A rental firm lends room-disinfection equipment to hospitals, care homes and schools. Its units are wheeled over sills, loaded into vans, wiped with disinfectant and used by people who had five minutes' instruction. It needs a mobile UV-C disinfection tower: one person pushes it into an empty room, plugs it in, sets a time and leaves.

Nobody may be exposed. The lamps must go dark when someone moves in the room, when the door opens or when the operator stops the run. No single failed sensor or switch may go unnoticed at the next start. A run that falls short must be reported as failed. The firm already owns door contacts on two-pole M12 leads, and these must fit. This is a premium product: long service and quick repair matter more than the purchase price.

| Need | Target or limit |
|---|---|
| Yearly volume | 150 |
| Dose on surfaces facing it, 5 m away | at least 300 J/m² in 15 minutes |
| Supply | 230 V, 50 Hz, 500 W rated; earthed CEE 7 socket up to 4 m away |
| Protection | IP54 |
| Height | at most 1,350 mm |
| Mass | at most 55 kg |
| Doorway | 800 mm clear, wheels pointing any way |
| Clearance over the floor | at least 30 mm |
| Sill struck at 1 m/s | 700 N at one wheel; no yielding, no overturning |
| Person leaning on the handle | 300 N downwards |
| Push on the lamps' protection | 100 N without touching a lamp |
| Slope | stands on 10°, any direction |
| Time to leave after starting | at least 45 s |
| Lamp change | one person, on site, within 10 minutes |

The designer's answer:

**How much light 500 W must give**

The dose decides the lamps. UV-C LEDs turn only about 5% of their power into light, so 500 W would give some 25 W. Low-pressure mercury lamps do far better: a 38 W T5 tube gives about 12.5 W at 254 nm.

Far from a tall source, irradiance is roughly P/(π²r²). Twelve tubes give 150/(9.87 × 25) = 0.61 W/m² at 5 m, or 547 J/m² in 15 minutes. I allow 40% for ageing, sleeves, the guard and lamps shading each other, which leaves 328 J/m². Ten tubes would leave 274 and miss. At 38 W each, lamps, ballasts and controls would draw 456 + 42 + 5 = 503 W, 3 W over the supply rating. The ballasts therefore run each lamp at 37 W, which makes 491 W and leaves about 319 J/m².

**An open ring round a thin column**

The lamps stand upright on a 216 mm circle. Neighbours are 56 mm apart, with 41 mm open between tubes, so light from the far side gets out, except every 15° round, where by turns six and five lamps hide behind others. A drum in the middle could house the electrics, but a 170 mm drum fills 104° of each lamp's view. A 50 mm tube fills 27°. Polished stainless returns only part of the UV that strikes it, so the thin tube wins.

The lamps sit 15° off the main axes, which leaves room for four handle spokes between their upper ends. They are 935 mm long and stand on a deck 182 mm above the floor. The head's top comes to 1,200 mm and the stop button to 1,218 mm.

**Keeping it upright**

The electrics go into a box under the deck. The pieces add up to about 47 kg, and I estimate the centre of gravity 380 mm up. The casters swivel 264 mm from the centreline and trail by 38 mm, so with wheels turned inwards the half-track is 226 mm. It tips at atan(226/380) = 31°.

At 1 m/s it carries 23.5 J. Tipping sideways lifts the centre of gravity 62 mm and takes 29 J, so a stopped wheel alone does not overturn it. A steady push is another matter: with the wheels blocked, 461 N × 226/1,146 = 91 N sideways at the handle starts it tipping. A wider base would help, but with pedals pointing outwards the casters already span 735 mm of an 800 mm doorway. Instead the legs must reach further out to front and rear, sized by a driver's push at a sill. Sideways only weight helps: the 8 kg in hand, as steel low in the cart, gives at most 540 N × 226/1,146 = 106 N, so a sign on the cap also forbids pushing the tower while it is braked, or sideways over a sill. That hazard stays open until the firm says whether a sign will do.

**A corner that survives a sill**

The deck is one flat 5 mm plate of 304, with an arm to each leg. A 700 N blow at an axle, 127 mm below the bending axis, gives 89 N m. Beside the leg the arm is 59 mm wide. Plate alone has a section modulus of 246 mm³ and would see over 360 MPa, against a yield of about 210.

Thicker plate everywhere would add weight where nothing needs it. Instead a 6 mm pad is welded under each arm. The pair has about 870 mm³, so plain bending is 102 MPa. The caster's trail adds twist; I estimate 140 MPa in all, to be tested. Turned legs are welded under the pads and take the M12 stems of bought 100 mm casters with brakes.

**A handle that takes the knocks**

The handle is a 434 mm square of 28 mm tube. It stands outside the guard, so a wall or doorpost meets the handle or the cart first. It also lies inside the wheels' smallest track, so a purely downward load on it cannot tip the tower.

If one spoke carries all 300 N, it sees 300 × 178 = 53 N m at the core. Tube of 25 × 2 mm has 770 mm³, giving 69 MPa. Six M6 bolts hold the column to the deck, with a 170 mm backing plate beneath.

**A guard that opens like a cupboard**

A guard that lifts off would have to pass the handle's spokes. Mine has two leaves that swing on one rod at the left and close with two screws and two spring clips at the right.

Its hoops must be thin when seen from the side yet stiff against a push. Flat wire, 3 mm high and 5 mm deep, has a second moment of 31 mm⁴; round 3 mm wire has 4. Fingers across the seams make each leaf support the other. The hoops stand 21.5 mm from the glass, and I estimate about 7 mm of movement at 100 N.

**Changing a lamp without lifting the head**

Each lamp plugs into a ceramic socket kept in place by a turned holder. A nut presses an O-ring onto both holder and lamp base, which keeps water out of the socket. The upper end floats in a soft grommet in the mouth of a blind pocket, and frame movement hardly loads the quartz.

The pocket lets the lamp rise 30 mm, and its pins clear the holder after 21 mm. The foot then swings out through the open guard. A rigid upper socket would mean removing the head for every lamp.

**Dark unless everything agrees**

Two contactors in series feed six twin ballasts. The stop button and the M12 door socket lie directly in their coil line. After a start there are 60 s to leave, and the door must be shut at the end.

Four motion sensors look out on the diagonals. Their 140° lenses overlap, and a lost sensor reads as a person. Mirror contacts reveal a welded contactor before the next start. Lamp contacts in the ballasts let the time count only while all twelve burn; otherwise the run ends as failed.

That alone would find a sensor stuck at "empty" only when the key is next turned on, and a stop button or door contact stuck closed only when it is used. So before each run the operator presses and releases the stop button, then walks round the tower while searching the room. The controller takes no start until it has seen the button and all four sensors respond. After the start it must see the door open and then shut, or the lamps stay dark. Just before they strike it tries each transistor in the coil lines, and one stuck closed keeps them dark too. Between runs a plain plug seals the door socket; a bridge would hide a missing door contact.

**Closed box, short leads**

The box is folded from 1.5 mm stainless, with welded corners. It hangs on twelve studs, and its sponge is squeezed from 5 to 3.5 mm against spacers. It has no vents: 42 W of ballast loss and 5 W of controls over 0.6 m², at about 7 W/m²K, warm the walls by 11 K. The ballasts run hotter, with the lamps' heat on the deck besides; their temperature is to be worked out and measured.

A reel holds 5 m of cord. Lamp leads run through a comb under the deck, with loops that let the box be lowered and drawn out. One eight-core lead climbs inside the column to the timer board.

**Processes for 150 a year**

Tooling for castings or pressings is hard to repay at this volume. Sheet parts are laser cut and folded. Holders, nuts, legs and the blue head are turned, and the cap is spun over a simple mandrel. Deck, column and guard are stainless weldments, because they are wiped with disinfectant.

**Order of assembly**

The deck is welded first, then gets its casters, foot ring and lamp holders. The guard must stand in place before the column is lowered through it, because the left spoke holds the hinge rod's tip. The wired box follows, then lamps, head, timer board and cap. The price is that the whole guard comes off only after the column is unbolted; lamp changes do not need that.

**Check against the brief**

- **Volume:** the processes suit 150 a year. Cost is not yet worked out.
- **Dose:** about 319 J/m² calculated, with the lamps at 37 W, but missed where lamps hide others: with six hidden, 533/2 = 266 J/m² even before ageing; with five, 533 × 7/12 = 311, which ageing takes below 300. The lamps' places must change and the dose all round be worked out again, then tested.
- **Supply:** the 5 m cord reaches a socket 4 m away, and the CEE 7/7 plug fits it. Lamps, ballasts and controls add up to 444 + 42 + 5 = 491 W, 9 W inside the rating on paper; to be measured.
- **IP54:** to be tested.
- **Height:** met, 1,218 of 1,350 mm.
- **Mass:** about 47 kg by the pieces' volumes; to be weighed. Longer legs and steel weight together may add only what the scales then leave below 55 kg.
- **Doorway:** met when pushed front or rear first, 735 of 800 mm at worst; sideways, the casters can span 853 mm, and more on longer legs.
- **Floor clearance:** met, 42 mm under the box and 36 mm under the caster forks, against 30.
- **Sill:** missed in part. Against the blow alone, the arm's strength and overturning both pass on estimates; to be tested. The bought caster, rated 70 kg, is not in them; its maker must be asked what blow it takes. A driver who keeps pushing against a sill can still tip the tower. His push, the reach of the legs and the steel weight must be worked out, and the stress in the arms again for the longer legs.
- **Leaning:** 69 MPa in the spoke, a third of yield; the welds and a load on the handle's corner are to be tested.
- **Guard push:** to be tested. Midway between hoops, 100 N on a single upright gives 400 MPa or more and may leave a bend; a hoop bearing it alone sees 355 MPa. Yield is about 210, so harder or thicker wire must be chosen before release.
- **Slope:** tips at 31° on the estimated centre of gravity; on 10° the brakes must hold 461 × sin 10° = 80 N. Both to be tested.
- **Time to leave:** met, 60 s against 45.
- **Lamp change:** to be timed.
- **Door contacts:** a two-pole M12 socket is drawn; the firm must still confirm their coding, and that they carry the coils' 340 mA.
- **Service, wiping, instruction:** not shown; lifetime, the zinc-plated casters in disinfectant and newly instructed users are to be tested.
- **Stopping and failed runs:** missed in part. A person lying still or more than 6 m away is not seen, and a run with faded lamps passes as full. The rest is to be tested circuit by circuit.
- **Faults found at the next start:** missed in part. A lamp contact stuck closed in one ballast does not show, as the other five still open their common loop; a dead lamp there would then pass. A resistor across each contact must let the controller tell before the strike that all six are open. On paper, a welded contactor, a lost sensor, a sensor stuck at "empty", a transistor stuck closed, and a stop button or door contact stuck closed each keep the lamps dark; to be tested fault by fault.

Other weak spots remain. The guard's openings, about 71 × 82 mm, admit a hand. Closer wires must stop it, and their shade be counted in the dose. The sensors see movement within 6 m, not a person lying still, and the handle shades part of their view. The sign tells the operator to search the room before each start, but a search can miss someone. Radar that picks up breathing must join the sensors, clear of the handle; its place is to be worked out and its reach tested. Fading lamps are not sensed, so they must be changed by the hour meter. UV-C sensors that between them see all twelve lamps must read zero before each run, and fail any run that falls short; their places and limits are to be worked out.

**Open points**

- The model that follows does not yet have the longer legs, the steel weight, the radar, the UV-C sensors, the resistors across the lamp contacts, the new lamp places or the closer, stronger guard wires.
- These seven hold up its release, as does the firm's answer on the sign against pushing it over.

design.py (build123d, millimetres) builds the pieces and their assembly, and ends with product, the parts list, where each made piece names the folder of its shop programs. Its other words: bodies: what moves as one, the first standing still; joins: how the copies of a body hold; joints: a tree, each at 0 in the pose drawn; holds_by: the pair that keeps a setting, or hand, or load; stops: copies that meet at the end of a range; rolls: how it runs on the floor; cables: drawn only; order: each copy with the way it comes from, and how far; show: about six seconds of the product at work; along: threaded on before the wire is fixed; carries: the load of its use; yearly: how many are made in a year; spec: the ratings, loads, sizes and flows of such a product. Part 1 of 3:

FILE: design.py
"""Mobile UV-C room disinfection tower: twelve lamps in a wire guard, on a stainless cart with four braked casters."""

import math

from build123d import *


# ---------------------------------------------------------------- general sizes
CLEAR = {3: 3.4, 4: 4.5, 5: 5.5, 6: 6.6}  # ISO 273 medium clearance holes
THIN = 1.5  # stainless sheet for box, tabs and rings
UP = (Align.CENTER, Align.CENTER, Align.MIN)
DOWN = (Align.CENTER, Align.CENTER, Align.MAX)


def polar(radius, angle):
    return radius * math.cos(math.radians(angle)), radius * math.sin(math.radians(angle))


# ---------------------------------------------------------------- casters
CASTER_H, TRAIL = 128, 38
WHEEL_D, WHEEL_W, RIM_D, AXLE_D = 100, 32, 78, 8
STEM_D, STEM_L = 12, 22  # M12 stem
FORK_R, FORK_W, FORK_T, FORK_TOP, CHEEK_R = 24, 42, 2.5, 118, 14
RIVET_X = 41
PEDAL_X, PEDAL_Z, PEDAL_W, PEDAL_PIN = 69, 104, 30, 5
PEDAL_TRAVEL, SHOE_ARM, SHOE_R = 25, 12, 3
LEG_X, LEG_Y = 264, 323
CASTERS = {"front left": (-LEG_X, -LEG_Y, 180), "front right": (LEG_X, -LEG_Y, 145),  # place and heading of the trail
           "rear left": (-LEG_X, LEG_Y, 180), "rear right": (LEG_X, LEG_Y, 180)}

# ---------------------------------------------------------------- deck
LEG_D, LEG_H = 42, 49
LEG_BORE, LEG_THREAD = 34, 26
DECK_W, DECK_L, DECK_T = 490, 592, 5
ARM_ROOT_X, ARM_ROOT_Y, ARM_BLEND = 184, 200, 80  # where the arms leave the end and side edges
DECK_Z = CASTER_H + LEG_H
DECK_TOP = DECK_Z + DECK_T
BACKING_D, BACKING_T = 170, 6
PAD_INSET, PAD_END, PAD_GAP, PAD_CORNER, PAD_NECK = 10, 100, 5, 5, 40  # the pads under the arms, cut from the backing plate's sheet
LEG_L = LEG_H - BACKING_T  # a pad's round tip, welded and ground flush, is the top of its leg
DECK_EARTH = (120, 150)  # ahead of the lead comb, with room for a socket on its nuts

# ---------------------------------------------------------------- box
BOX_W, BOX_H, BOX_BEND, BOX_GAP = 448, 131, 1.5, 0.2
SIDE_WALL = BOX_W - 2 * (THIN + BOX_GAP)  # stands between the front and the rear wall
BOX_RIM, RIM_CORNER, STUD_LINE, STUD_PITCH, STUD_L, STUD_HOLE = 482, 6, 467, 180, 16, 6.5  # the rim passes between the rear legs
STUD_FLANGE, SPACER_BORE, SPACER_D = 0.8, 7, 10  # a spacer round each stud's flange bears on the deck, as the rim's hard stop
GASKET_T, GASKET_SET, GASKET_IN = 5, 3.5, 445  # sponge of box and cap, free and squeezed by 30%
BOX_Z = DECK_Z - GASKET_SET - BOX_H
STUDS = [p for s in (-STUD_LINE / 2, STUD_LINE / 2) for k in (-1, 0, 1) for p in ((k * STUD_PITCH, s), (s, k * STUD_PITCH))]
OUTLET_X, OUTLET_Z, OUTLET_D, OUTLET_H, CORD_D = -49, 92, 48, 11, 7
OUTLET_THREAD, OUTLET_SHANK, OUTLET_BORE = 25, 11, 10  # M25 x 1.5, as for cable glands
GROMMET_L, GROMMET_GRIP, BEAD_AT, BEAD_W, BEAD_H, SIGNAL_LEAD = 12, 0.25, 3, 2, 0.8, 5.2
EARTH_X, EARTH_Z = 92, 142
EARTH_PARTS = {4: (3.2, 0.8, 1), 5: (2.5, 1, 1.2)}  # heights of an earth joint's base nut, plain washer and spring washer
PANEL_Z, BREAKER_Y, SWITCH_Y, METER_Y, DOOR_Y = 135, -75, -35, 35, -30  # in the side walls, between the casters
PANEL_HOLE, KEYWAY_W, KEYWAY_R = 22.3, 3.2, 12.95  # IEC 60947-5-1 hole, with its keyway for the main switch
BREAKER_THREAD, BUTTON_THREAD, BUTTON_HOLE = 12, 16, 16.2
FRONT_HOLES = [(OUTLET_X, OUTLET_Z, OUTLET_THREAD + 0.3), (EARTH_X, EARTH_Z, CLEAR[4])]
LEFT_HOLES = [(BREAKER_Y, PANEL_Z, BREAKER_THREAD + 0.2), (METER_Y, PANEL_Z, PANEL_HOLE), (SWITCH_Y, PANEL_Z, PANEL_HOLE)]
RIGHT_HOLES = [(DOOR_Y, PANEL_Z, BUTTON_HOLE)]

# ---------------------------------------------------------------- tray and what stands on it
TRAY_W, TRAY_T, TRAY_LIP, TRAY_BEND, STANDOFF_H = 420, 2, 14, 2, 8
STANDOFF_HOLE, STANDOFF_TAP, CLINCH_HOLE = 7.1, 5, 5.4  # for M4 self-clinching parts
TRAY_Z = BOX_Z + STANDOFF_H
TRAY_TOP = TRAY_Z + TRAY_T
TRAY_FEET = [(-194, -194), (194, -194), (-194, 194), (194, 194), (0, -10)]
BALLAST_L, BALLAST_W, BALLAST_H, BALLAST_HOLES, BALLAST_Y = 176, 48, 36, 190, 100
BALLAST_XS = [60 * (k - 2.5) for k in range(6)]
MAINS_PORT, LAMP_PORTS, STATUS_PORT = -76, (-48, -28), 40  # sockets along a ballast, from its middle
PLUG_W, PLUG_H, PORT_H = 8, 14, 8
GRIP = 0.02
STATUS_PLUG_L, LAMP_PLUG_L, MAINS_PLUG_L, SIGNAL_PLUG_L = 10, 18, 30, 34
EAR_T = 1  # fixing ears of the bought units
REEL_X, REEL_Y, REEL_D, REEL_H, COIL_D = -122, -112, 160, 76, 116
CASE_R, CASE_WALL, REEL_EAR_R, REEL_EARS = 84, 2, 94, (5, 125, 245)
RAIL_X, RAIL_Y, RAIL_L, RAIL_HOLES = 114, -95, 170, 154
RAIL_W, RAIL_CROWN, RAIL_H = 35, 27, 7.5  # TH 35 x 7.5, EN 60715
RAIL_TOP = TRAY_TOP + RAIL_H
UNIT, UNIT_L, UNIT_SHOULDER, UNIT_NOSE, UNIT_H = 17.5, 86, 44, 45, 62  # DIN 43880 outline
SIGNAL_X, EARTH_BLOCK_X, CONTACTOR_XS, SUPPLY_X = 58, 88, (142, 112), 172
SIGNAL_W, MIRROR_W = 32, 9  # a contactor's mirror contact is half a unit, on the right of its poles
LOW, HIGH, POLE, BLOCK_POLE = 16, 32, 4.5, 6  # wire entries: heights over the rail, offsets
MIRROR_X, SIGNAL_COLUMNS = (UNIT + MIRROR_W) / 2, [k * BLOCK_POLE for k in (2, 1, 0, -1, -2)]
FILTER_X, FILTER_Y, FILTER_L, FILTER_W, FILTER_H, FILTER_HOLES = 85, -185, 64, 36, 30, 75
FILTER_TAB, FILTER_POLE, FILTER_ROWS = 10, 11, (10, 23.5)
TRAY_SCREWS = ([(x, BALLAST_Y + s * BALLAST_HOLES / 2) for x in BALLAST_XS for s in (-1, 1)]
               + [(REEL_X + x, REEL_Y + y) for x, y in (polar(REEL_EAR_R, angle) for angle in REEL_EARS)]
               + [(RAIL_X + s * RAIL_HOLES / 2, RAIL_Y) for s in (-1, 1)]
               + [(FILTER_X + s * FILTER_HOLES / 2, FILTER_Y) for s in (-1, 1)])

# ---------------------------------------------------------------- the comb that holds the leads under the deck
COMB_Y, COMB_L, COMB_H, COMB_WEB, COMB_FOOT, COMB_FOOT_T = 190, 324, 24, 4, 22, 5
COMB_STUD_X, COMB_STUD_IN, COMB_DROP, LAMP_LEAD = 60, 12, 19, 4.2
COMB_SLOTS = [(0, SIGNAL_LEAD), *((x + s * POLE, LAMP_LEAD) for x in BALLAST_XS for s in (-1, 1))]
COMB_STUDS = [(s * COMB_STUD_X, COMB_Y - COMB_STUD_IN) for s in (-1, 1)]
WELD_STUDS = [*STUDS, DECK_EARTH, *COMB_STUDS]

# ---------------------------------------------------------------- lamps and their seats
LAMPS, LAMP_R, LAMP_START = 12, 108, 15
LAMP_ANGLES = [LAMP_START + 360 / LAMPS * k for k in range(LAMPS)]
LAMP_D, LAMP_L = 15, 935  # T5, ordered to length
BASE_D, BASE_L, PIN_D, PIN_L, PIN_GRID = 18.5, 33.3, 2.5, 7.2, (7.9, 6.3)  # G10q four-pin base
LAMP_BORE = 19
SOCKET_D, SOCKET_H, SOCKET_NECK, SOCKET_TAIL, LEAD_HOLE = 20, 14, 13.6, 7, 14
LEAD_FLATS, SOCKET_FLATS, SOCKET_PLAY = 12, 11.6, 0.3  # the flats key the socket; no screw loads the ceramic
HOLDER_D, HOLDER_H = 40, 16
NECK_D, NECK_H, NECK_RELIEF, HOLDER_SCREWS, HOLDER_TAP = 24, 11, 2.5, 28, 8  # M24 x 1
SEAT_D, SEAT_H, SEAT_CORD = 35, 1.15, 1.5  # step for a 35 x 1.5 O-ring that runs round both screws
NUT_D, NUT_H = 29, 16
NUT_THREAD, NUT_GAP = 8.5, 0.6
GLAND_BORE, GLAND_CORD, GLAND_SIDE = 18, 2, 2.8  # an 18 x 2 O-ring, squeezed 18% in the triangle of base, neck and cone
LAMP_Z = DECK_TOP + SOCKET_H
BUSH_HOLE, POCKET_DEPTH, BUSH_LEAD_IN = 24, 40, 0.5  # a lamp can rise 30 in its blind pocket, and is clear of its holder after 21
BUSH_FLANGE, BUSH_FLANGE_T, BUSH_L, BUSH_MOUTH, BUSH_WAIST = 28, 2, 8, 22, (1, 3)

# ---------------------------------------------------------------- column and handle
RING_OUT, RING_IN, RING_H, RING_STEP = 148, 129, 16, 8.5
RING_SCREWS, RING_TAP, RING_ANGLES = 133, 8, (45, 135, 225, 315)
DRAIN_W, DRAIN_H, DRAIN_ANGLES = 8, 3, (30, 90, 150)
CORE_D = 50
CORE_WALL, COLLAR_H, SPIGOT_L, PILOT_D, PILOT_H, CABLE_BORE = 2, 5, 20, 20, 4.5, 16
PLUG_SEAT = 45  # step for a 45 x 1.5 O-ring that runs round the six bolts
CORE_BOLTS, BOLT_R, BOLT_TAP = 6, 17.5, 13  # M6
HANDLE_Z, HANDLE_W, HANDLE_D, HANDLE_BEND, SPOKE_D = 1146, 406, 28, 45, 25
HANDLE_WALL, SPOKE_WALL, VENT_D, SPOKE_HOLE = 2, 2, 4, 5
CORE_Z = DECK_TOP + COLLAR_H
CORE_L = 972
CORE_TOP = CORE_Z + CORE_L + COLLAR_H

# ---------------------------------------------------------------- guard
WIRE_D, ROD_D, GUARD_R, HOOPS, HOOP_ARC = 3, 4, 142, 12, 178.8
HOOP_T = 5  # the hoops are flat wire on edge, thin from the side and stiff against a push
HOOP_R = GUARD_R - HOOP_T / 2
GUARD_SEAT = HOOP_R - HOOP_T / 2 - 0.6  # the top hoop slides on the head's rim, so the guard takes no load from the handle
HOOP_Z, HOOP_SPAN = DECK_TOP + RING_STEP + WIRE_D / 2, 932  # the leaves swing 6.5 clear under the handle
HOOP_PITCH = HOOP_SPAN / (HOOPS - 1)
UPRIGHT_Z, UPRIGHT_L = HOOP_Z - WIRE_D / 2, HOOP_SPAN + WIRE_D
UPRIGHT_R, ROD_R = GUARD_R + WIRE_D / 2, GUARD_R + ROD_D / 2
ROD_Y = ROD_D / 2 + THIN
ROD_X = math.sqrt(ROD_R ** 2 - ROD_Y ** 2)
LINK_W, LINK_PLAY, LINK_HOOPS = 8, 0.3, (1, 4, 7, 10)
RODS = [(ROD_X, -ROD_Y), (-ROD_X, -ROD_Y), (ROD_X, ROD_Y)]  # the front leaf's two edges, and the rear leaf's latch edge
PIVOT = (-ROD_X, ROD_Y)  # the rear leaf's hinge edge, about which both leaves swing
PIVOT_TAIL, PIVOT_TOP, PIVOT_HOLE = 16, HANDLE_Z - 4, 4.2  # from its M4 tail under the deck up into the left spoke
PIVOT_GROMMET, PIVOT_GROMMET_L, PIVOT_NUT = 7, 4.5, 2.5  # hole in the deck; its first nut stays 0.5 under the grommet
PIVOT_Z = DECK_Z - PIVOT_TAIL
PIVOT_L = PIVOT_TOP - PIVOT_Z
FINGER_L, FINGER_TAPER, FINGER_OFFSET = 13, 5, 5.5  # inside the seams, the rear leaf's above a hoop and the front leaf's below it
FINGERS = [(x, y, k) for x, y in (*RODS, PIVOT) for k in range(1, HOOPS - 1) if x > 0 or k not in LINK_HOOPS]
TAB_L, TAB_H, TAB_HOLE = 8.5, 13, 4
TAB_ZS = (HOOP_Z + 21, HOOP_Z + HOOP_SPAN - 21)
CLIP_T, CLIP_L, CLIP_WRAP, CLIP_LIP = 0.3, 30, 122, 0.8  # a barb of 0.7 each side
CLIP_ZS = (HOOP_Z + 1.5 * HOOP_PITCH, HOOP_Z + HOOP_SPAN - 1.5 * HOOP_PITCH)

# ---------------------------------------------------------------- head
HEAD_Z, HEAD_R, HEAD_RIM_H = 1121, 131, 9
HEAD_SEAM, HEAD_H, HUB_R, HOLLOW_R, HOLLOW_H = 40, 49, 33, 90, 39
SLOT_W = SPOKE_D + 2  # room for the spokes as welded
CAP_TOP, CAP_EDGE = 1200, 6
CAP_T, SEAL_R = 2, 126  # the cap's sponge ring lies on the head's shoulder, captive in a groove
HEAD_SPIGOT = HEAD_R - CAP_T - 0.3
CAP_Z = HEAD_Z + HEAD_SEAM + GASKET_SET
CAP_H = CAP_TOP - CAP_Z
FLOOR_Z = HEAD_Z + HEAD_H
POST_H, POST_STUD, POST_TAP = CAP_TOP - CAP_T - FLOOR_Z, 8, 10
CAP_POSTS = [polar(LAMP_R, angle) for angle in (30, 150, 240, 300)]  # uneven, so that the cap's screws fit one way only
SENSOR_Z, SENSOR_D, SENSOR_ANGLES = 1183, 14, (45, 135, 225, 315)
SENSOR_THREAD, SENSOR_L, SENSOR_NUT = 10, 16, 13
BUZZER_AT, STOP_AT, START_AT, KNOB_AT = (polar(78, angle) for angle in (0, 45, 90, 135))  # a palm on the stop is clear of the knob
BUTTON_L = 18  # short bodies, which pass over the board however the cap is turned
SIGN_W, SIGN_L, SIGN_T, SIGN_Y = 100, 60, 0.5, -45  # ahead of the controls, where the operator reads it
POT_THREAD, POT_HOLE, SHAFT_D, SHAFT_FLAT = 7, 7.2, 6, 1.5
DIAL_D, TICKS, TICK_STEP, TICK_IN, TICK_OUT, TICK_LONG = 52, 15, 20, 17, 21, 24  # 1 to 15 minutes
KNOB_D, KNOB_H, KNOB_RECESS, KNOB_SKIRT, KNOB_BORE, KNOB_SCREW_Z = 30, 15, 14, 4, 12, 8
POINTER_W, POINTER_DEPTH, POINTER_IN = 1.5, 0.5, 5
BOARD_W, BOARD_L, BOARD_T, BOARD_Y, BOARD_NOTCH, BOARD_CORNER = 100, 74, 1.6, -45, (48, 20), 3
BOARD_HOLES, BOARD_HOLE_D, SPACER_H, SPACER_TAP = (90, 64), 3.2, 5, 6
BOARD_Z = FLOOR_Z + SPACER_H
BOARD_POSTS = [(a * BOARD_HOLES[0] / 2, BOARD_Y + b * BOARD_HOLES[1] / 2) for a in (-1, 1) for b in (-1, 1)]
BOARD_PORTS = {"J1": (0, 11), "J2": (32, 33), "J3": (-32, 33), "J4": (-46, 19), "J9": (46, 19),  # supply, stop, start, knob, buzzer
               "J5": (46, 4), "J6": (-46, 4), "J7": (-46, -14), "J8": (46, -14)}  # the four sensors
PLUG_AT, PLUG_HEADING, PLUG_AXIS = (75, -640), -70, 22  # where the mains plug lies


def outline(points, plane=Plane.XZ):
    """A closed sketch through (u, v) points; a third number rounds that corner, or chamfers it if negative."""
    with BuildSketch() as sketch:
        with BuildLine():
            Polyline(*[p[:2] for p in points], close=True)
        make_face()
        for u, v, size in (p for p in points if len(p) == 3):
            corner = sketch.vertices().sort_by_distance((u, v, 0))[0]
            fillet(corner, size) if size > 0 else chamfer(corner, -size)
    return plane * sketch.sketch


# ================================================================ deck and legs
def deck_corners():
    """The deck's outline: straight sides and ends, and an arm that tapers to each leg."""
    side, end = Vector(DECK_W / 2, ARM_ROOT_Y), Vector(ARM_ROOT_X, DECK_L / 2)
    leg = Vector(LEG_X, LEG_Y)
    rays = [(leg - root).normalized().rotate(Axis.Z, way * math.degrees(math.asin(LEG_D / 2 / (leg - root).length)))
            for root, way in ((side, -1), (end, 1))]
    tip = side + rays[0] * ((end - side).cross(rays[1]).Z / rays[0].cross(rays[1]).Z)
    arm = [(side.X, side.Y, ARM_BLEND), (tip.X, tip.Y, LEG_D / 2), (end.X, end.Y, ARM_BLEND)]
    return [(a * x, b * y, r) for a, b in ((1, 1), (-1, 1), (-1, -1), (1, -1)) for x, y, r in arm[::a * b]]


def holder_screws():
    """Two screws to each lamp holder, along the lamp circle."""
    return [tuple(a + b for a, b in zip(polar(LAMP_R, angle), polar(HOLDER_SCREWS / 2, angle + turn)))
            for angle in LAMP_ANGLES for turn in (90, -90)]


def two_flats(d, across):
    with BuildSketch() as section:
        Circle(d / 2)
        Rectangle(across, d + 1, mode=Mode.INTERSECT)
    return section.sketch


def make_deck():
    with BuildPart() as deck:
        extrude(outline(deck_corners(), Plane.XY), DECK_T, dir=(0, 0, 1))
        Hole((PILOT_D + 0.3) / 2)
        with PolarLocations(BOLT_R, CORE_BOLTS):
            Hole(CLEAR[6] / 2)
        with BuildSketch(), PolarLocations(LAMP_R, LAMPS, LAMP_START):
            add(two_flats(LEAD_HOLE, LEAD_FLATS))
        extrude(amount=DECK_T, mode=Mode.SUBTRACT)
        with Locations(*holder_screws()):
            Hole(CLEAR[4] / 2)
        with PolarLocations(RING_SCREWS, 4, RING_ANGLES[0]):
            Hole(CLEAR[4] / 2)
        with Locations(PIVOT):
            Hole(PIVOT_GROMMET / 2)
    return deck.part


def make_backing_plate():
    with BuildPart() as plate:
        Cylinder(BACKING_D / 2, BACKING_T, align=UP)
        Hole(CABLE_BORE / 2)
        with PolarLocations(BOLT_R, CORE_BOLTS):
            Hole(CLEAR[6] / 2)
    return plate.part


def make_corner_pad():
    """Doubles an arm from its leg (the origin) to the deck's full width, for the blow of a caster against a sill. Turned over, it fits the other hand."""
    with BuildPart() as pad:
        with BuildSketch() as plan:
            add(Pos(-LEG_X, -LEG_Y) * outline(deck_corners(), Plane.XY))
            offset(amount=-PAD_INSET)
            with Locations((PAD_END - LEG_X, BOX_RIM / 2 + PAD_GAP - LEG_Y)):
                Rectangle(DECK_W, DECK_L, align=(Align.MIN, Align.MIN), mode=Mode.INTERSECT)
            fillet([*plan.vertices().group_by(Axis.Y)[0], plan.vertices().group_by(Axis.X)[0].sort_by(Axis.Y)[-1]], PAD_CORNER)
            Circle(LEG_D / 2)
            fillet(plan.vertices().sort_by_distance((0, 0, 0))[:2], PAD_NECK)
        extrude(amount=BACKING_T)
    return pad.part


def make_lead_comb():
    """Hangs on two studs under the deck, at z = 0; each lead snaps into its own slot."""
    front, back = COMB_WEB / 2 - COMB_FOOT, COMB_WEB / 2
    section = [(front, 0), (front, -COMB_FOOT_T, 1), (-back, -COMB_FOOT_T, 2), (-back, -COMB_H, 1), (back, -COMB_H, 1), (back, 0)]
    with BuildPart() as comb:
        extrude(outline(section, Plane.YZ), COMB_L / 2, both=True)
        with BuildSketch(Plane.XZ):
            for x, lead in COMB_SLOTS:
                with Locations((x, -COMB_DROP)):
                    Circle(lead / 2 + 0.1)
                    Rectangle(lead - 0.6, COMB_H, align=(Align.CENTER, Align.MAX))
        extrude(amount=COMB_WEB, both=True, mode=Mode.SUBTRACT)
        with Locations(*[(x, y - COMB_Y) for x, y in COMB_STUDS]):
            CounterBoreHole(CLEAR[5] / 2, SPACER_BORE / 2 + 0.25, 2 * STUD_FLANGE)
    return comb.part


LEG_PROFILE = [(STEM_D / 2, 0, -0.5), (LEG_D / 2, 0, -0.5), (LEG_D / 2, LEG_L), (LEG_BORE / 2, LEG_L),
               (LEG_BORE / 2, LEG_THREAD), (STEM_D / 2, LEG_THREAD)]


def make_leg():
    with BuildPart() as leg:
        revolve(outline(LEG_PROFILE), Axis.Z)
    return leg.part


# ================================================================ box and tray
def make_box():
    """A folded tub with an outward rim."""
    # Its corner seams and reliefs are TIG welded shut and ground; they are drawn open, as folded
    half, outer = BOX_W / 2, BOX_BEND + THIN
    flat, rim_z, rim_in = half - outer, BOX_H - THIN, half + BOX_BEND
    wall = [(flat - 1, 0), (half, 0, outer), (half, rim_z, BOX_BEND), (rim_in + 1, rim_z), (rim_in + 1, BOX_H),
            (half - THIN, BOX_H, outer), (half - THIN, THIN, BOX_BEND), (flat - 1, THIN)]
    with BuildPart() as box:
        Box(2 * flat, 2 * flat, THIN, align=UP)
        for turn in (0, 90, 180, 270):
            extrude(outline(wall, Plane.XZ.rotated((0, 0, turn))), flat, both=True)
        for start, width in ((0, SIDE_WALL), (90, BOX_W)):
            with Locations((0, 0, outer)), PolarLocations(half - THIN / 2, 2, start):
                Box(THIN, width, BOX_H - 2 * outer, align=UP)
        with BuildSketch(Plane.XY.offset(rim_z)):
            RectangleRounded(BOX_RIM, BOX_RIM, RIM_CORNER)
            Rectangle(2 * rim_in, 2 * rim_in, mode=Mode.SUBTRACT)
            with GridLocations(BOX_RIM / 2 + rim_in, 2 * rim_in - BOX_GAP * 2, 2, 2):
                Rectangle(BOX_RIM / 2 - rim_in, BOX_GAP * 2, mode=Mode.SUBTRACT)
            with Locations(*STUDS):
                Circle(STUD_HOLE / 2, mode=Mode.SUBTRACT)
        extrude(amount=THIN)
        with Locations(*TRAY_FEET):
            Hole(STANDOFF_HOLE / 2, THIN)
        for face, holes in ((Plane.XZ.offset(half), FRONT_HOLES), (Plane.YZ.offset(-half), LEFT_HOLES), (Plane.YZ.offset(half), RIGHT_HOLES)):
            with BuildSketch(face):
                for along, z, d in holes:
                    with Locations((along, z - BOX_Z)):
                        Circle(d / 2)
            extrude(amount=THIN, both=True, mode=Mode.SUBTRACT)
        with BuildSketch(Plane.YZ.offset(-half)), Locations((SWITCH_Y, PANEL_Z - BOX_Z)):
            Rectangle(KEYWAY_W, KEYWAY_R, align=(Align.CENTER, Align.MIN))
        extrude(amount=THIN, mode=Mode.SUBTRACT)
    return box.part


def make_box_gasket():
    with BuildPart() as gasket:
        with BuildSketch():
            RectangleRounded(BOX_RIM, BOX_RIM, RIM_CORNER)
            RectangleRounded(GASKET_IN, GASKET_IN, 6, mode=Mode.SUBTRACT)
            with Locations(*STUDS):
                Circle(SPACER_D / 2, mode=Mode.SUBTRACT)
        extrude(amount=GASKET_T)
    return gasket.part


def make_tray():
    half, outer = TRAY_W / 2, TRAY_BEND + TRAY_T
    section = [(-half, TRAY_LIP), (-half, 0, outer), (half, 0, outer), (half, TRAY_LIP), (half - TRAY_T, TRAY_LIP),
               (half - TRAY_T, TRAY_T, TRAY_BEND), (TRAY_T - half, TRAY_T, TRAY_BEND), (TRAY_T - half, TRAY_LIP)]
    with BuildPart() as tray:
        extrude(outline(section), half, both=True)
        with Locations(*TRAY_FEET):
            Hole(CLEAR[4] / 2)
        with Locations(*TRAY_SCREWS):
            Hole(CLINCH_HOLE / 2)
    return tray.part


WIPER_Z = BEAD_AT - OUTLET_SHANK  # the groove for the wiper's bead
OUTLET_PROFILE = [(OUTLET_BORE / 2, -OUTLET_SHANK, -1), (OUTLET_THREAD / 2, -OUTLET_SHANK, -1), (OUTLET_THREAD / 2, -2.5),
                  (OUTLET_THREAD / 2 - 1.2, -2.5), (OUTLET_THREAD / 2 - 1.2, 0), (OUTLET_D / 2, 0), (OUTLET_D / 2, OUTLET_H, 7),
                  (OUTLET_BORE / 2, OUTLET_H, 4), (OUTLET_BORE / 2, WIPER_Z + BEAD_W), (OUTLET_BORE / 2 + BEAD_H, WIPER_Z + BEAD_W),
                  (OUTLET_BORE / 2 + BEAD_H, WIPER_Z), (OUTLET_BORE / 2, WIPER_Z)]


def make_cord_outlet():
    """The cord runs out through its rounded mouth, and the plug stops against it when wound in."""
    with BuildPart() as outlet:
        revolve(outline(OUTLET_PROFILE), Axis.Z)
    return outlet.part


# ================================================================ column
RING_PROFILE = [(RING_IN, 0, -0.5), (RING_OUT, 0, -0.5), (RING_OUT, RING_STEP, 3), (GUARD_SEAT, RING_STEP), (GUARD_SEAT, RING_H, 2), (RING_IN, RING_H, 2)]


def make_foot_ring():
    """The guard stands on its step, and the pivot rod turns in it; slots in its underside drain the deck inside it."""
    with BuildPart() as ring:
        revolve(outline(RING_PROFILE), Axis.Z)
        with PolarLocations(RING_SCREWS, 4, RING_ANGLES[0]):
            Hole(2, RING_TAP)
        with Locations(PIVOT):
            Hole(PIVOT_HOLE / 2)
        for angle in DRAIN_ANGLES:
            with PolarLocations(RING_SCREWS, 1, angle):
                Box(2 * (RING_OUT - RING_IN), DRAIN_W, DRAIN_H, align=UP, mode=Mode.SUBTRACT)
    return ring.part


def make_core():
    with BuildPart() as core:
        Cylinder(CORE_D / 2, CORE_L, align=UP)
        Hole(CORE_D / 2 - CORE_WALL)
    return core.part


SPIGOT_R = CORE_D / 2 - CORE_WALL - 0.3
PLUG_PROFILE = [(CABLE_BORE / 2, -PILOT_H, -1), (PILOT_D / 2, -PILOT_H, -0.5), (PILOT_D / 2, 0), (PLUG_SEAT / 2, 0), (PLUG_SEAT / 2, SEAT_H),
                (CORE_D / 2, SEAT_H), (CORE_D / 2, COLLAR_H), (SPIGOT_R, COLLAR_H), (SPIGOT_R, COLLAR_H + SPIGOT_L, -1),
                (CABLE_BORE / 2, COLLAR_H + SPIGOT_L, -1)]


def make_core_plug():
    """Welded into each end of the core; its pilot centres the deck or the head."""
    with BuildPart() as plug:
        revolve(outline(PLUG_PROFILE), Axis.Z)
        with BuildSketch(), PolarLocations(BOLT_R, CORE_BOLTS):
            Circle(3)
        extrude(amount=BOLT_TAP, mode=Mode.SUBTRACT)
    return plug.part


def make_spoke():
    """Notched at one end for the core and at the other for the handle. The hole in its underside vents it, and in the left spoke takes the pivot rod."""
    with BuildPart() as spoke:
        with BuildSketch(Plane.YZ):
            Circle(SPOKE_D / 2)
            Circle(SPOKE_D / 2 - SPOKE_WALL, mode=Mode.SUBTRACT)
        extrude(amount=HANDLE_W / 2 - 5)
        Hole(CORE_D / 2)
        with Locations((HANDLE_W / 2, 0, 0)):
            Cylinder(HANDLE_D / 2, 2 * SPOKE_D, rotation=(90, 0, 0), mode=Mode.SUBTRACT)
        with Locations((ROD_X, -ROD_Y, 0)):
            Cylinder(SPOKE_HOLE / 2, SPOKE_D, align=DOWN, mode=Mode.SUBTRACT)
    return spoke.part


def make_handle_half():
    half = HANDLE_W / 2
    with BuildPart() as handle:
        with BuildLine() as path:
            FilletPolyline((half, 0), (half, half), (-half, half), (-half, 0), radius=HANDLE_BEND)
        with BuildSketch(Plane.XZ), Locations((half, 0)):
            Circle(HANDLE_D / 2)
            Circle(HANDLE_D / 2 - HANDLE_WALL, mode=Mode.SUBTRACT)
        sweep(path=path.line)
        with Locations(Plane.XZ.offset(-half)):
            Cylinder(VENT_D / 2, HANDLE_D, align=UP, mode=Mode.SUBTRACT)
    return handle.part


# ================================================================ lamp seats
SOCKET_BORE, SOCKET_DEPTH = SOCKET_D + 2 * SOCKET_PLAY, SOCKET_H + SOCKET_PLAY
HOLDER_PROFILE = [(SEAT_D / 2, 0), (SEAT_D / 2, SEAT_H), (HOLDER_D / 2, SEAT_H, -0.3), (HOLDER_D / 2, HOLDER_H, -1), (NECK_D / 2 - 0.8, HOLDER_H),
                  (NECK_D / 2 - 0.8, HOLDER_H + NECK_RELIEF), (NECK_D / 2, HOLDER_H + NECK_RELIEF), (NECK_D / 2, HOLDER_H + NECK_H, -0.7),
                  (LAMP_BORE / 2, HOLDER_H + NECK_H, -0.2), (LAMP_BORE / 2, SOCKET_DEPTH), (SOCKET_BORE / 2, SOCKET_DEPTH), (SOCKET_BORE / 2, 0, -0.3)]


def make_lamp_holder():
    """Keeps the ceramic socket captive on the deck and guides the lamp's base onto it."""
    with BuildPart() as holder:
        revolve(outline(HOLDER_PROFILE), Axis.Z)
        with GridLocations(0, HOLDER_SCREWS, 1, 2):
            Hole(2, HOLDER_TAP)
    return holder.part


CONE = BASE_D / 2 + NECK_H + GLAND_SIDE  # radius plus height, all along the nut's 45 degree cone
NUT_PROFILE = [(NECK_D / 2, 0, -0.3), (NUT_D / 2, 0, -0.5), (NUT_D / 2, NUT_H, -1), (LAMP_BORE / 2, NUT_H, -0.8),
               (LAMP_BORE / 2, CONE - LAMP_BORE / 2), (CONE - NECK_H - NUT_GAP, NECK_H + NUT_GAP),
               (NECK_D / 2 + 0.2, NECK_H + NUT_GAP), (NECK_D / 2 + 0.2, NUT_THREAD), (NECK_D / 2, NUT_THREAD)]


def make_lamp_nut():
    """Screwed down to the shoulder, its cone presses the O-ring onto both the holder's neck and the lamp's base; one turn back frees the lamp."""
    with BuildPart() as nut:
        revolve(outline(NUT_PROFILE), Axis.Z)
    return nut.part


# ================================================================ guard
def make_half_hoop():
    with BuildPart() as hoop:
        with BuildSketch(Plane.XZ), Locations((HOOP_R, 0)):
            Rectangle(HOOP_T, WIRE_D)
        revolve(axis=Axis.Z, revolution_arc=HOOP_ARC)
    return hoop.part


def make_upright():
    with BuildPart() as wire:
        Cylinder(WIRE_D / 2, UPRIGHT_L, align=UP)
    return wire.part


def make_edge_rod():
    with BuildPart() as rod:
        Cylinder(ROD_D / 2, UPRIGHT_L, align=UP)
    return rod.part


def make_pivot_rod():
    """The rear leaf's hinge edge. It turns in the foot ring and the left spoke; its threaded tail, under the deck, carries the guard's earth."""
    with BuildPart() as rod:
        Cylinder(ROD_D / 2, PIVOT_L, align=UP)
        chamfer(rod.edges().filter_by(GeomType.CIRCLE), 0.5)
    return rod.part


def make_hinge_link():
    """Its notch is welded to the front leaf's edge rod. Its eye, the origin, turns on the pivot rod and rests on a hoop of the rear leaf."""
    with BuildPart() as link:
        with BuildSketch():
            Circle(LINK_W / 2)
            Rectangle(LINK_W, 2 * ROD_Y - 0.5, align=(Align.CENTER, Align.MIN))
        extrude(amount=THIN)
        Hole((ROD_D + LINK_PLAY) / 2)
        with Locations((0, 2 * ROD_Y)):
            Hole(ROD_D / 2)
    return link.part


TAB_OUTLINE = [(-WIRE_D / 2, -TAB_H / 2), (TAB_L + 5.5, -TAB_H / 2, 5), (TAB_L + 5.5, TAB_H / 2, 5), (-WIRE_D / 2, TAB_H / 2)]


def make_latch_tab():
    with BuildPart() as tab:
        extrude(outline(TAB_OUTLINE, Plane.XY), THIN)
        with Locations((TAB_L, 0)):
            Hole(CLEAR[TAB_HOLE] / 2)
    return tab.part


def make_seam_finger():
    """Its notch, the origin, is welded to one leaf's rod. It slides in behind the other leaf's rod, so that a push on either bears on both."""
    face, back, root = -ROD_D / 2 - LINK_PLAY, -ROD_D / 2 - HOOP_T, LINK_W / 2
    with BuildPart() as finger:
        extrude(outline([(-0.5, -root), (-0.5, root), (face, root, 0.8), (face, FINGER_L - FINGER_TAPER), (face - FINGER_TAPER / 2, FINGER_L, 1),
                         (back, FINGER_L, 1), (back, -root, 2)], Plane.XY), THIN)
        Hole(ROD_D / 2)
    return finger.part


def make_guard_clip():
    """A spring channel that snaps over the two edge rods on the right and keeps them from rattling."""
    mean = ROD_D / 2 + CLIP_T / 2
    with BuildPart() as clip:
        with Locations((mean, 0, 0)):
            Box(CLIP_T, 2 * ROD_Y, CLIP_L)
        for side in (1, -1):
            with BuildSketch(Plane.XZ.offset(-side * ROD_Y)), Locations((mean, 0)):
                Rectangle(CLIP_T, CLIP_L)
            revolve(axis=Axis((0, side * ROD_Y, 0), (0, 0, side)), revolution_arc=CLIP_WRAP)
            with Locations((0, side * ROD_Y, 0)), PolarLocations(mean, 1, side * CLIP_WRAP), Locations((0, side * CLIP_LIP / 2)):
                Box(CLIP_T, CLIP_LIP, CLIP_L)
    return clip.part


# ================================================================ head
HEAD_SEAT = CORE_TOP - HEAD_Z
HEAD_PROFILE = [(HOLLOW_R, 0, -1), (GUARD_SEAT, 0, -1), (GUARD_SEAT, HEAD_RIM_H, -1), (HEAD_R, HEAD_RIM_H), (HEAD_R, HEAD_SEAM),
                (SEAL_R, HEAD_SEAM), (SEAL_R, HEAD_SEAM + GASKET_T), (HEAD_SPIGOT, HEAD_SEAM + GASKET_T), (HEAD_SPIGOT, HEAD_H, -1),
                (PILOT_D / 2 + 0.05, HEAD_H, -0.5), (PILOT_D / 2 + 0.05, HEAD_SEAT, -0.5), (HUB_R, HEAD_SEAT), (HUB_R, HOLLOW_H, -1),
                (HOLLOW_R, HOLLOW_H, 2)]


def make_head_body():
    """Hollow from below, it sits on the core's top plug with the spokes in its channels. No lamp pocket opens into the room under the cap."""
    with BuildPart() as head:
        revolve(outline(HEAD_PROFILE), Axis.Z)
        for plane in (Plane.XZ, Plane.YZ):
            with BuildSketch(plane):
                SlotCenterPoint((0, 0), (0, HANDLE_Z - HEAD_Z), SLOT_W)
            extrude(amount=RING_OUT, both=True, mode=Mode.SUBTRACT)
        with PolarLocations(LAMP_R, LAMPS, LAMP_START):
            Cylinder(BUSH_HOLE / 2, POCKET_DEPTH, align=UP, mode=Mode.SUBTRACT)
            Cone(BUSH_HOLE / 2 + BUSH_LEAD_IN, BUSH_HOLE / 2, BUSH_LEAD_IN, align=UP, mode=Mode.SUBTRACT)
        with Locations((0, 0, HEAD_H)):
            with PolarLocations(BOLT_R, CORE_BOLTS):
                Hole(CLEAR[6] / 2)
            with Locations(*CAP_POSTS):
                Hole(2, POST_TAP)
            with Locations(*BOARD_POSTS):
                Hole(1.5, SPACER_TAP)
    return head.part


def make_cap_seal():
    """The cap's rim presses it from above, so nothing slides on it and the cap lifts off freely."""
    with BuildPart() as seal:
        Cylinder(HEAD_R, GASKET_T, align=UP)
        Hole(SEAL_R)
    return seal.part


CAP_PROFILE = [(HEAD_R - CAP_T, 0), (HEAD_R, 0), (HEAD_R, CAP_H, CAP_EDGE), (0, CAP_H), (0, CAP_H - CAP_T),
               (HEAD_R - CAP_T, CAP_H - CAP_T, CAP_EDGE - CAP_T)]
CAP_HOLES = [(STOP_AT, BUTTON_HOLE), (START_AT, BUTTON_HOLE), (BUZZER_AT, BUTTON_HOLE), (KNOB_AT, POT_HOLE), *((at, CLEAR[4]) for at in CAP_POSTS)]
SENSOR_HOLE = SENSOR_THREAD + 0.2


def make_cap():
    with BuildPart() as cap:
        revolve(outline(CAP_PROFILE), Axis.Z)
        for at, d in CAP_HOLES:
            with Locations(at):
                Hole(d / 2)
        with Locations((0, 0, SENSOR_Z - CAP_Z)), PolarLocations(HEAD_R, 4, SENSOR_ANGLES[0]):
            Cylinder(SENSOR_HOLE / 2, 4 * CAP_T, rotation=(0, 90, 0), mode=Mode.SUBTRACT)
    return cap.part


def ticks():
    """Angle and outer radius of each minute's tick; every fifth is long."""
    return [(-90 - TICK_STEP * (k - (TICKS - 1) / 2), TICK_LONG if k % 5 == 4 else TICK_OUT) for k in range(TICKS)]


def make_dial():
    with BuildPart() as dial:
        Cylinder(DIAL_D / 2, THIN, align=UP)
        Hole(POT_HOLE / 2)
        with BuildSketch(Plane.XY.offset(THIN)):
            for angle, out in ticks():
                with PolarLocations((TICK_IN + out) / 2, 1, angle):
                    Rectangle(out - TICK_IN, 0.3)
        extrude(amount=-0.3, mode=Mode.SUBTRACT)
    return dial.part


KNOB_PROFILE = [(KNOB_RECESS / 2, 0), (KNOB_D / 2, 0, -0.5), (KNOB_D / 2, KNOB_H, 2), (0, KNOB_H), (0, KNOB_BORE),
                (SHAFT_D / 2, KNOB_BORE), (SHAFT_D / 2, KNOB_SKIRT), (KNOB_RECESS / 2, KNOB_SKIRT)]


def make_knob():
    with BuildPart() as knob:
        revolve(outline(KNOB_PROFILE), Axis.Z)
        with Locations(Plane.XZ), Locations((0, KNOB_SCREW_Z)):
            Cylinder(2, KNOB_D, align=DOWN, mode=Mode.SUBTRACT)
        with BuildSketch(Plane.XY.offset(KNOB_H)):
            SlotCenterPoint((0, -KNOB_D / 2), (0, -POINTER_IN), POINTER_W)
        extrude(amount=-POINTER_DEPTH, mode=Mode.SUBTRACT)
    return knob.part


def board_corners():
    x, y, nx, ny = BOARD_W / 2, BOARD_L / 2, BOARD_NOTCH[0] / 2, BOARD_L / 2 - BOARD_NOTCH[1]
    return [(u, v, BOARD_CORNER) for u, v in ((-x, -y), (x, -y), (x, y), (nx, y), (nx, ny), (-nx, ny), (-nx, y), (-x, y))]


def make_timer_board():
    with BuildPart() as board:
        extrude(outline(board_corners(), Plane.XY), BOARD_T)
        with GridLocations(*BOARD_HOLES, 2, 2):
            Hole(BOARD_HOLE_D / 2)
    return board.part


# ================================================================ bought: casters (the wheel trails along +x)
def make_caster_head():
    top = CASTER_H
    with BuildPart() as head:
        revolve(outline([(0, 110), (15, 110, 1), (15, 115.3), (7, 115.3), (7, 121.2), (FORK_R + 1.5, 121.2, 0.8), (FORK_R + 1.5, top - 3, 2),
                         (LEG_D / 2, top), (STEM_D / 2, top), (STEM_D / 2, top + STEM_L, -1), (0, top + STEM_L)]), Axis.Z)
    return head.part


def fork_plan(inset):
    nose, side = FORK_R - inset, FORK_W / 2 - inset
    with BuildSketch() as plan:
        with BuildLine():
            CenterArc((0, 0), nose, 80, 200)
            Polyline(polar(nose, 80), (17, side), (80, side), (80, -side), (17, -side), polar(nose, 280))
        make_face()
    return plan.sketch


def make_caster_fork():
    axle = WHEEL_D / 2
    side = [(-FORK_R - 1, FORK_TOP), (-FORK_R - 1, 111), (TRAIL + CHEEK_R + 2, 4.5, CHEEK_R), (49, 99, 6), (75, 98, 3), (75, 109, 3), (53, FORK_TOP, 6)]
    room = [(-30, 0), (85, 0), (85, 120), (64, 120), (64, 110.8), (52.5, FORK_TOP - FORK_T), (-30, FORK_TOP - FORK_T)]
    with BuildPart() as inside:
        extrude(fork_plan(FORK_T), CASTER_H)
        extrude(outline(room), FORK_R, both=True, mode=Mode.INTERSECT)
    with BuildPart() as fork:
        extrude(fork_plan(0), FORK_TOP)
        extrude(outline(side), FORK_R + 1, both=True, mode=Mode.INTERSECT)
        add(inside.part, mode=Mode.SUBTRACT)
        revolve(outline([(7, FORK_TOP - FORK_T), (FORK_R + 1, FORK_TOP - FORK_T, 1), (FORK_R + 1, 119, 1), (FORK_R - 1, 121), (7, 121)]), Axis.Z)
        Hole(7.1)
        with Locations((RIVET_X, 0, FORK_TOP)):
            Cone(3.5, 2.5, 1.2, align=UP)
        for x, z, d, head in ((TRAIL, axle, AXLE_D, 12), (PEDAL_X, PEDAL_Z, PEDAL_PIN, 7)):
            with Locations(Plane.XZ), Locations((x, z)):
                Cylinder(d / 2, FORK_W)
                with Locations((0, 0, FORK_W / 2 + 0.5), (0, 0, -FORK_W / 2 - 0.5)):
                    Cylinder(head / 2, 1.5)
    return fork.part


def make_caster_wheel():
    hub = FORK_W / 2 - FORK_T - 0.3
    half = [(AXLE_D / 2 + 0.05, hub), (11, hub), (12, 5, 2), (RIM_D / 2 - 5, 5, 2), (RIM_D / 2 - 4, WHEEL_W / 2 - 1), (RIM_D / 2, WHEEL_W / 2 - 1)]
    with BuildPart() as wheel:
        revolve(outline(half + [(p[0], -p[1], *p[2:]) for p in half[::-1]], Plane.XY), Axis.Y)
    return wheel.part


def make_caster_tyre():
    side = WHEEL_W / 2 - 1
    with BuildPart() as tyre:
        revolve(outline([(RIM_D / 2, -side), (WHEEL_D / 2, -side + 1, 9), (WHEEL_D / 2, side - 1, 9), (RIM_D / 2, side)], Plane.XY), Axis.Y)
    return tyre.part


def make_caster_pedal():
    """Trodden down, it swings its shoe onto the tread."""
    to_axle = Vector(TRAIL - PEDAL_X, WHEEL_D / 2 - PEDAL_Z)
    spread = math.acos((to_axle.length ** 2 + SHOE_ARM ** 2 - (WHEEL_D / 2 + SHOE_R) ** 2) / (2 * to_axle.length * SHOE_ARM))
    shoe = polar(SHOE_ARM, math.degrees(math.atan2(to_axle.Y, to_axle.X) + spread) + PEDAL_TRAVEL)
    tread = [(2, -1), (9, -3, 3), (16, 7, 2), (29, 8.5, 2), (32, 4.5), (33.5, 5.7), (30, 10.6, 3), (15, 9, 3), (8.3, -0.6, 1.5), (2, 1.2)]
    with BuildPart() as pedal:
        with BuildSketch(Plane.XZ):
            Circle(4.5)
            SlotCenterPoint((shoe[0] / 2, shoe[1] / 2), shoe, 2 * SHOE_R)
        extrude(amount=FORK_W / 2 - FORK_T - 0.3, both=True)
        extrude(outline(tread), PEDAL_W / 2, both=True)
        with Locations(Plane.XZ):
            Hole(PEDAL_PIN / 2 + 0.05)
    return pedal.part


# ================================================================ bought: lamp and socket
def make_lamp_tube():
    with BuildPart() as tube:
        with Locations((0, 0, 10)):
            Cylinder(LAMP_D / 2, LAMP_L - 20, align=UP)
        Hole(LAMP_D / 2 - 1)
    return tube.part


LAMP_END = [(0, 0), (BASE_D / 2, 0, 1.5), (BASE_D / 2, BASE_L), (LAMP_D / 2, BASE_L), (LAMP_D / 2, 10), (0, 10)]


def make_lamp_base():
    with BuildPart() as base:
        revolve(outline(LAMP_END), Axis.Z)
        with GridLocations(*PIN_GRID, 2, 2):
            Cylinder(PIN_D / 2, PIN_L, align=DOWN)
    return base.part


def make_lamp_tip():
    with BuildPart() as tip:
        revolve(outline(LAMP_END), Axis.Z)
    return tip.part


def make_lamp_socket():
    with BuildPart() as socket:
        Cylinder(SOCKET_D / 2, SOCKET_H, align=UP)
        extrude(two_flats(SOCKET_NECK, SOCKET_FLATS), -SOCKET_TAIL)
        with Locations((0, 0, SOCKET_H)), GridLocations(*PIN_GRID, 2, 2):
            CounterSinkHole(PIN_D / 2 - GRIP, PIN_D, PIN_L + 1, 90)
    return socket.part


def make_top_bush():
    """A soft grommet in the mouth of a pocket; its waist lets the lamp's tip slide and tilt."""
    r, (low, high) = BUSH_HOLE / 2 + GROMMET_GRIP, BUSH_WAIST
    with BuildPart() as bush:
        revolve(outline([(BUSH_MOUTH / 2, -BUSH_FLANGE_T), (BUSH_FLANGE / 2, -BUSH_FLANGE_T, 1), (BUSH_FLANGE / 2, 0), (r, 0), (r, BUSH_L, -0.5),
                         (BUSH_MOUTH / 2, BUSH_L), (LAMP_BORE / 2, high), (LAMP_BORE / 2, low)]), Axis.Z)
    return bush.part


# ================================================================ bought: electrics in the box
def plug_plan(length, more=0):
    """One corner is cut off, so that a plug goes in one way only."""
    x, y = length / 2 + more, PLUG_W / 2 + more
    return [(-x, -y), (x, -y), (x, y, -2.5), (-x, y)]


def make_plug(length):
    with BuildPart() as plug:
        extrude(outline(plug_plan(length), Plane.XY), PLUG_H)
        with Locations((0, 0, PLUG_H)):
            Box(length + 2, PLUG_W + 2, 3, align=DOWN)
    return plug.part


def make_ballast():
    ports = [(MAINS_PORT, MAINS_PLUG_L), (STATUS_PORT, STATUS_PLUG_L), *((y, LAMP_PLUG_L) for y in LAMP_PORTS)]
    with BuildPart() as ballast:
        Box(BALLAST_W, BALLAST_L, BALLAST_H, align=UP)
        fillet(ballast.edges().filter_by(Axis.Y).group_by(Axis.Z)[-1], 3)
        Box(BALLAST_W - 8, BALLAST_HOLES + 12, EAR_T, align=UP)
        with GridLocations(0, BALLAST_HOLES, 1, 2):
            Hole(CLEAR[4] / 2)
        for y, length in ports:
            seat = Plane((0, y, BALLAST_H))
            extrude(outline(plug_plan(length, 1.5), seat), PORT_H)
            extrude(outline(plug_plan(length, -GRIP), seat), PORT_H, mode=Mode.SUBTRACT)
    return ballast.part


GUIDE_Y, SNOUT_W = -194, 44
DRUM_Z, DRUM_H = 6, 54


def reel_plan(inset):
    with BuildSketch() as plan:
        Circle(CASE_R - inset)
        with Locations((CASE_R - inset, 0)):
            Rectangle(SNOUT_W - 2 * inset, REEL_Y - GUIDE_Y - inset, align=(Align.MAX, Align.MAX))
    return plan.sketch


def make_reel_frame():
    """A closed case round the drum, with three ears, the spindle, an eye for the cord, and the slip ring's terminals on its lid."""
    lid = DRUM_Z + DRUM_H + 1
    with BuildPart() as frame:
        extrude(reel_plan(0), lid + CASE_WALL)
        extrude(Plane.XY.offset(CASE_WALL) * reel_plan(CASE_WALL), lid - CASE_WALL, mode=Mode.SUBTRACT)
        with BuildSketch(), PolarLocations(REEL_EAR_R, len(REEL_EARS), REEL_EARS[0]):
            SlotCenterPoint((-2, 0), (0, 0), 16)
            Circle(CLEAR[4] / 2, mode=Mode.SUBTRACT)
        extrude(amount=EAR_T)
        revolve(outline([(0, EAR_T), (20, EAR_T), (20, DRUM_Z - 0.2), (8, DRUM_Z - 0.2), (8, DRUM_Z + DRUM_H + 0.2), (26, DRUM_Z + DRUM_H + 0.2),
                         (26, REEL_H, 2), (0, REEL_H)]), Axis.Z)
        with Locations((0, 0, REEL_H - 6)):
            Box(60, 22, 10)
        with Locations((OUTLET_X - REEL_X, GUIDE_Y - REEL_Y, OUTLET_Z - TRAY_TOP)):
            Cylinder(6, 2 * CASE_WALL, rotation=(90, 0, 0), mode=Mode.SUBTRACT)
    return frame.part

def make_reel_drum():
    """With the turns of cord that are still on it."""
    with BuildPart() as drum:
        revolve(outline([(8.1, 0), (REEL_D / 2, 0), (REEL_D / 2, 2), (COIL_D / 2, 2), (COIL_D / 2, DRUM_H - 2), (REEL_D / 2, DRUM_H - 2),
                         (REEL_D / 2, DRUM_H), (8.1, DRUM_H)]), Axis.Z)
        with Locations((0, 0, DRUM_H)), PolarLocations(REEL_D / 2 - 11, 6):
            Hole(6, 2)
    return drum.part


def make_rail():
    lip, crown = RAIL_W / 2, RAIL_CROWN / 2
    half = [(crown, 0), (crown, RAIL_H - 1), (lip, RAIL_H - 1), (lip, RAIL_H), (crown - 1, RAIL_H), (crown - 1, 1)]
    with BuildPart() as rail:
        extrude(outline(half + [(-y, z) for y, z in half[::-1]], Plane.YZ), RAIL_L / 2, both=True)
        with GridLocations(RAIL_HOLES, 0, 2, 1):
            Hole(CLEAR[4] / 2)
    return rail.part


def make_rail_unit(width, entries, nose=UNIT_H, port=0):
    """A modular device; z = 0 is the rail's face. entries: (x, end, z) of its wire entries, end -1 at the front."""
    lip, end = RAIL_W / 2, UNIT_L / 2
    half = [(lip, 0), (lip, -1), (lip - 0.6, -1), (lip + 1, -5), (end, -5), (end, UNIT_SHOULDER, -2)]
    half += [(UNIT_NOSE / 2, UNIT_SHOULDER), (UNIT_NOSE / 2, nose, -1)] if nose else []
    with BuildPart() as unit:
        extrude(outline(half + [(-p[0], *p[1:]) for p in half[::-1]], Plane.YZ), width / 2, both=True)
        for x, way, z in entries:
            with Locations((x, way * end, z)):
                Box(4, 8, 5, mode=Mode.SUBTRACT)
            with Locations((x, way * (end - 6 - 7 * (z == HIGH)), UNIT_SHOULDER)):
                Hole(2.2, 4)
        if port:
            seat = Plane((0, 0, UNIT_SHOULDER), x_dir=(0, 1, 0), z_dir=(0, 0, 1))
            extrude(outline(plug_plan(port, 1.5), seat), PORT_H)
            extrude(outline(plug_plan(port, -GRIP), seat), PORT_H, mode=Mode.SUBTRACT)
    return unit.part


def entries(xs, *rows):
    return [(x, way, z) for x in xs for way, z in rows]


def make_contactor():
    """Two poles with the coil's entries above them, and the mirror contact's block; the origin lies under the middle of the whole."""
    poles = entries([s * POLE - MIRROR_W / 2 for s in (-1, 1)], (-1, LOW), (1, LOW), (1, HIGH))
    return make_rail_unit(UNIT + MIRROR_W, poles + entries([UNIT / 2], (-1, HIGH), (1, HIGH)))


def make_power_supply():
    return make_rail_unit(UNIT, entries((-POLE, POLE), (-1, LOW), (1, HIGH)), nose=UNIT_H - 7)


def make_earth_block():
    return make_rail_unit(20, entries((-BLOCK_POLE, 0, BLOCK_POLE), (-1, LOW), (1, LOW)), nose=0)


def make_signal_block():
    return make_rail_unit(SIGNAL_W, entries(SIGNAL_COLUMNS, (1, LOW), (1, HIGH)) + entries(SIGNAL_COLUMNS[:2], (-1, HIGH)), nose=0, port=SIGNAL_PLUG_L)


def make_mains_filter():
    with BuildPart() as can:
        Box(FILTER_L, FILTER_W, FILTER_H, align=UP)
        fillet(can.edges().filter_by(Axis.Z), 3)
        Box(FILTER_HOLES + 10, 14, EAR_T, align=UP)
        with GridLocations(FILTER_HOLES, 0, 2, 1):
            Hole(CLEAR[4] / 2)
    return can.part


def make_filter_tab():
    """A 6.3 tab with its insulated receptacle."""
    with BuildPart() as tab:
        Box(FILTER_TAB, 3.5, 8, align=(Align.MIN, Align.CENTER, Align.CENTER))
    return tab.part


def make_grommet(hole, lead, mouth, bead=0, length=GROMMET_L):
    """Its bore narrows from the mouth to a lip on the lead. It is held by its oversize, or by a bead that sits in a groove."""
    r = hole / 2 + (0 if bead else GROMMET_GRIP)
    barb = [(r, -BEAD_AT - BEAD_W), (r + bead, -BEAD_AT - BEAD_W + bead), (r + bead, -BEAD_AT), (r, -BEAD_AT)] if bead else []
    with BuildPart() as grommet:
        revolve(outline([(lead / 2, -length), (r, -length, -0.5), *barb, (r, 0), (hole / 2 + 1.8, 0), (hole / 2 + 1.8, 2, 1), (mouth / 2, 2),
                         (lead / 2, 1 - length)]), Axis.Z)
    return grommet.part


LUG_T, LUG_L, LUG_BARREL = 0.8, 18, 2.3


def earth_layer(d, k):
    """Where the k-th part of an earth joint lies: base nut (0), washer, lug, washer, spring washer, lock nut (5)."""
    nut, washer, spring = EARTH_PARTS[d]
    return sum((nut, washer, LUG_T, washer, spring)[:k])


def make_earth_lug(d):
    with BuildPart() as lug:
        with BuildSketch():
            Circle(d)
            Rectangle(LUG_L - 7, 4.5, align=(Align.MIN, Align.CENTER))
            Circle(d / 2 + 0.15, mode=Mode.SUBTRACT)
        extrude(amount=LUG_T)
        with Locations((LUG_L - 4.5, 0, LUG_BARREL)):
            Cylinder(LUG_BARREL, 9, rotation=(0, 90, 0))
    return lug.part


def make_mains_plug():
    """CEE 7/7 with a residual-current switch in its grip, lying along x with its cord at the origin; test and reset buttons on top."""
    with BuildPart() as plug:
        with Locations((60, 0, 0)):
            Box(76, 46, 2 * PLUG_AXIS)
        fillet(plug.edges(), 7)
        revolve(outline([(0, 0), (0, 5.5), (24, 8), (90, 8), (90, 18.5), (116, 18.5, -1), (116, 0)], Plane.XY), Axis.X)
        with Locations(Plane.YZ.offset(116)), GridLocations(19, 0, 2, 1):
            Cylinder(2.4, 19, align=UP)
        with Locations((60, 0, PLUG_AXIS)), GridLocations(22, 0, 2, 1):
            Cylinder(6, 2, align=UP)
    return plug.part


# ================================================================ bought: panel parts (z = 0 is the panel's outer face)
PANEL_THREAD, PANEL_L, PANEL_BEZEL = 22, 42, 36
BEZEL_GROOVE, BEZEL_DEPTH = 1.5, 0.75  # for a 1 mm O-ring under each small bezel
PANEL_SEAL, PANEL_GROOVE = 28, 2.1  # a 28 x 1.5 O-ring under the 22 mm bezels runs round the keyway
BREAKER_L, BREAKER_COLLAR, BREAKER_NECK, BOOT_FLATS, BOOT_H = 32, 4, 8, 17, 16
DOOR_THREAD, DOOR_H = 12, 8
WASHER_T, WASHER_SET = 1, 0.8  # the cord outlet's rubber washer, free and squeezed
BONDED_T = 1  # a bonded seal clamps on its steel ring; the rubber lip inside it is not drawn


def barrel(thread, length, bezel, tail):
    """From the terminal block at the back, along the thread and through the seal's groove to the bezel's rim."""
    r = thread / 2
    seat = [(r, BEZEL_DEPTH), (r + BEZEL_GROOVE, BEZEL_DEPTH), (r + BEZEL_GROOVE, 0)]
    if thread == PANEL_THREAD:
        inner, outer = PANEL_SEAL / 2, PANEL_SEAL / 2 + PANEL_GROOVE
        seat = [(r, 0), (inner, 0), (inner, SEAT_H), (outer, SEAT_H), (outer, 0)]
    return [(0, -length), (r - 1, -length), (r - 1, tail - length), (r, tail - length), *seat, (bezel / 2, 0)]


def make_panel_body(bezel, height, thread, length, well, depth):
    """A bezel on a threaded barrel, with a well for what moves or shows, and a terminal block at its back."""
    with BuildPart() as body:
        revolve(outline([*barrel(thread, length, bezel, 8), (bezel / 2, height, -0.8),
                         (well / 2, height), (well / 2, height - depth), (0, height - depth)]), Axis.Z)
    return body.part


def make_main_switch():
    """Its lug lies in the wall's keyway and takes the torque of the key."""
    with BuildPart() as switch:
        add(make_panel_body(PANEL_BEZEL, 4, PANEL_THREAD, PANEL_L, 12, 8))
        with Locations((KEYWAY_R - 0.3, 0)):
            Box(3, KEYWAY_W - 0.2, THIN - 0.2, align=(Align.MAX, Align.CENTER, Align.MAX))
    return switch.part
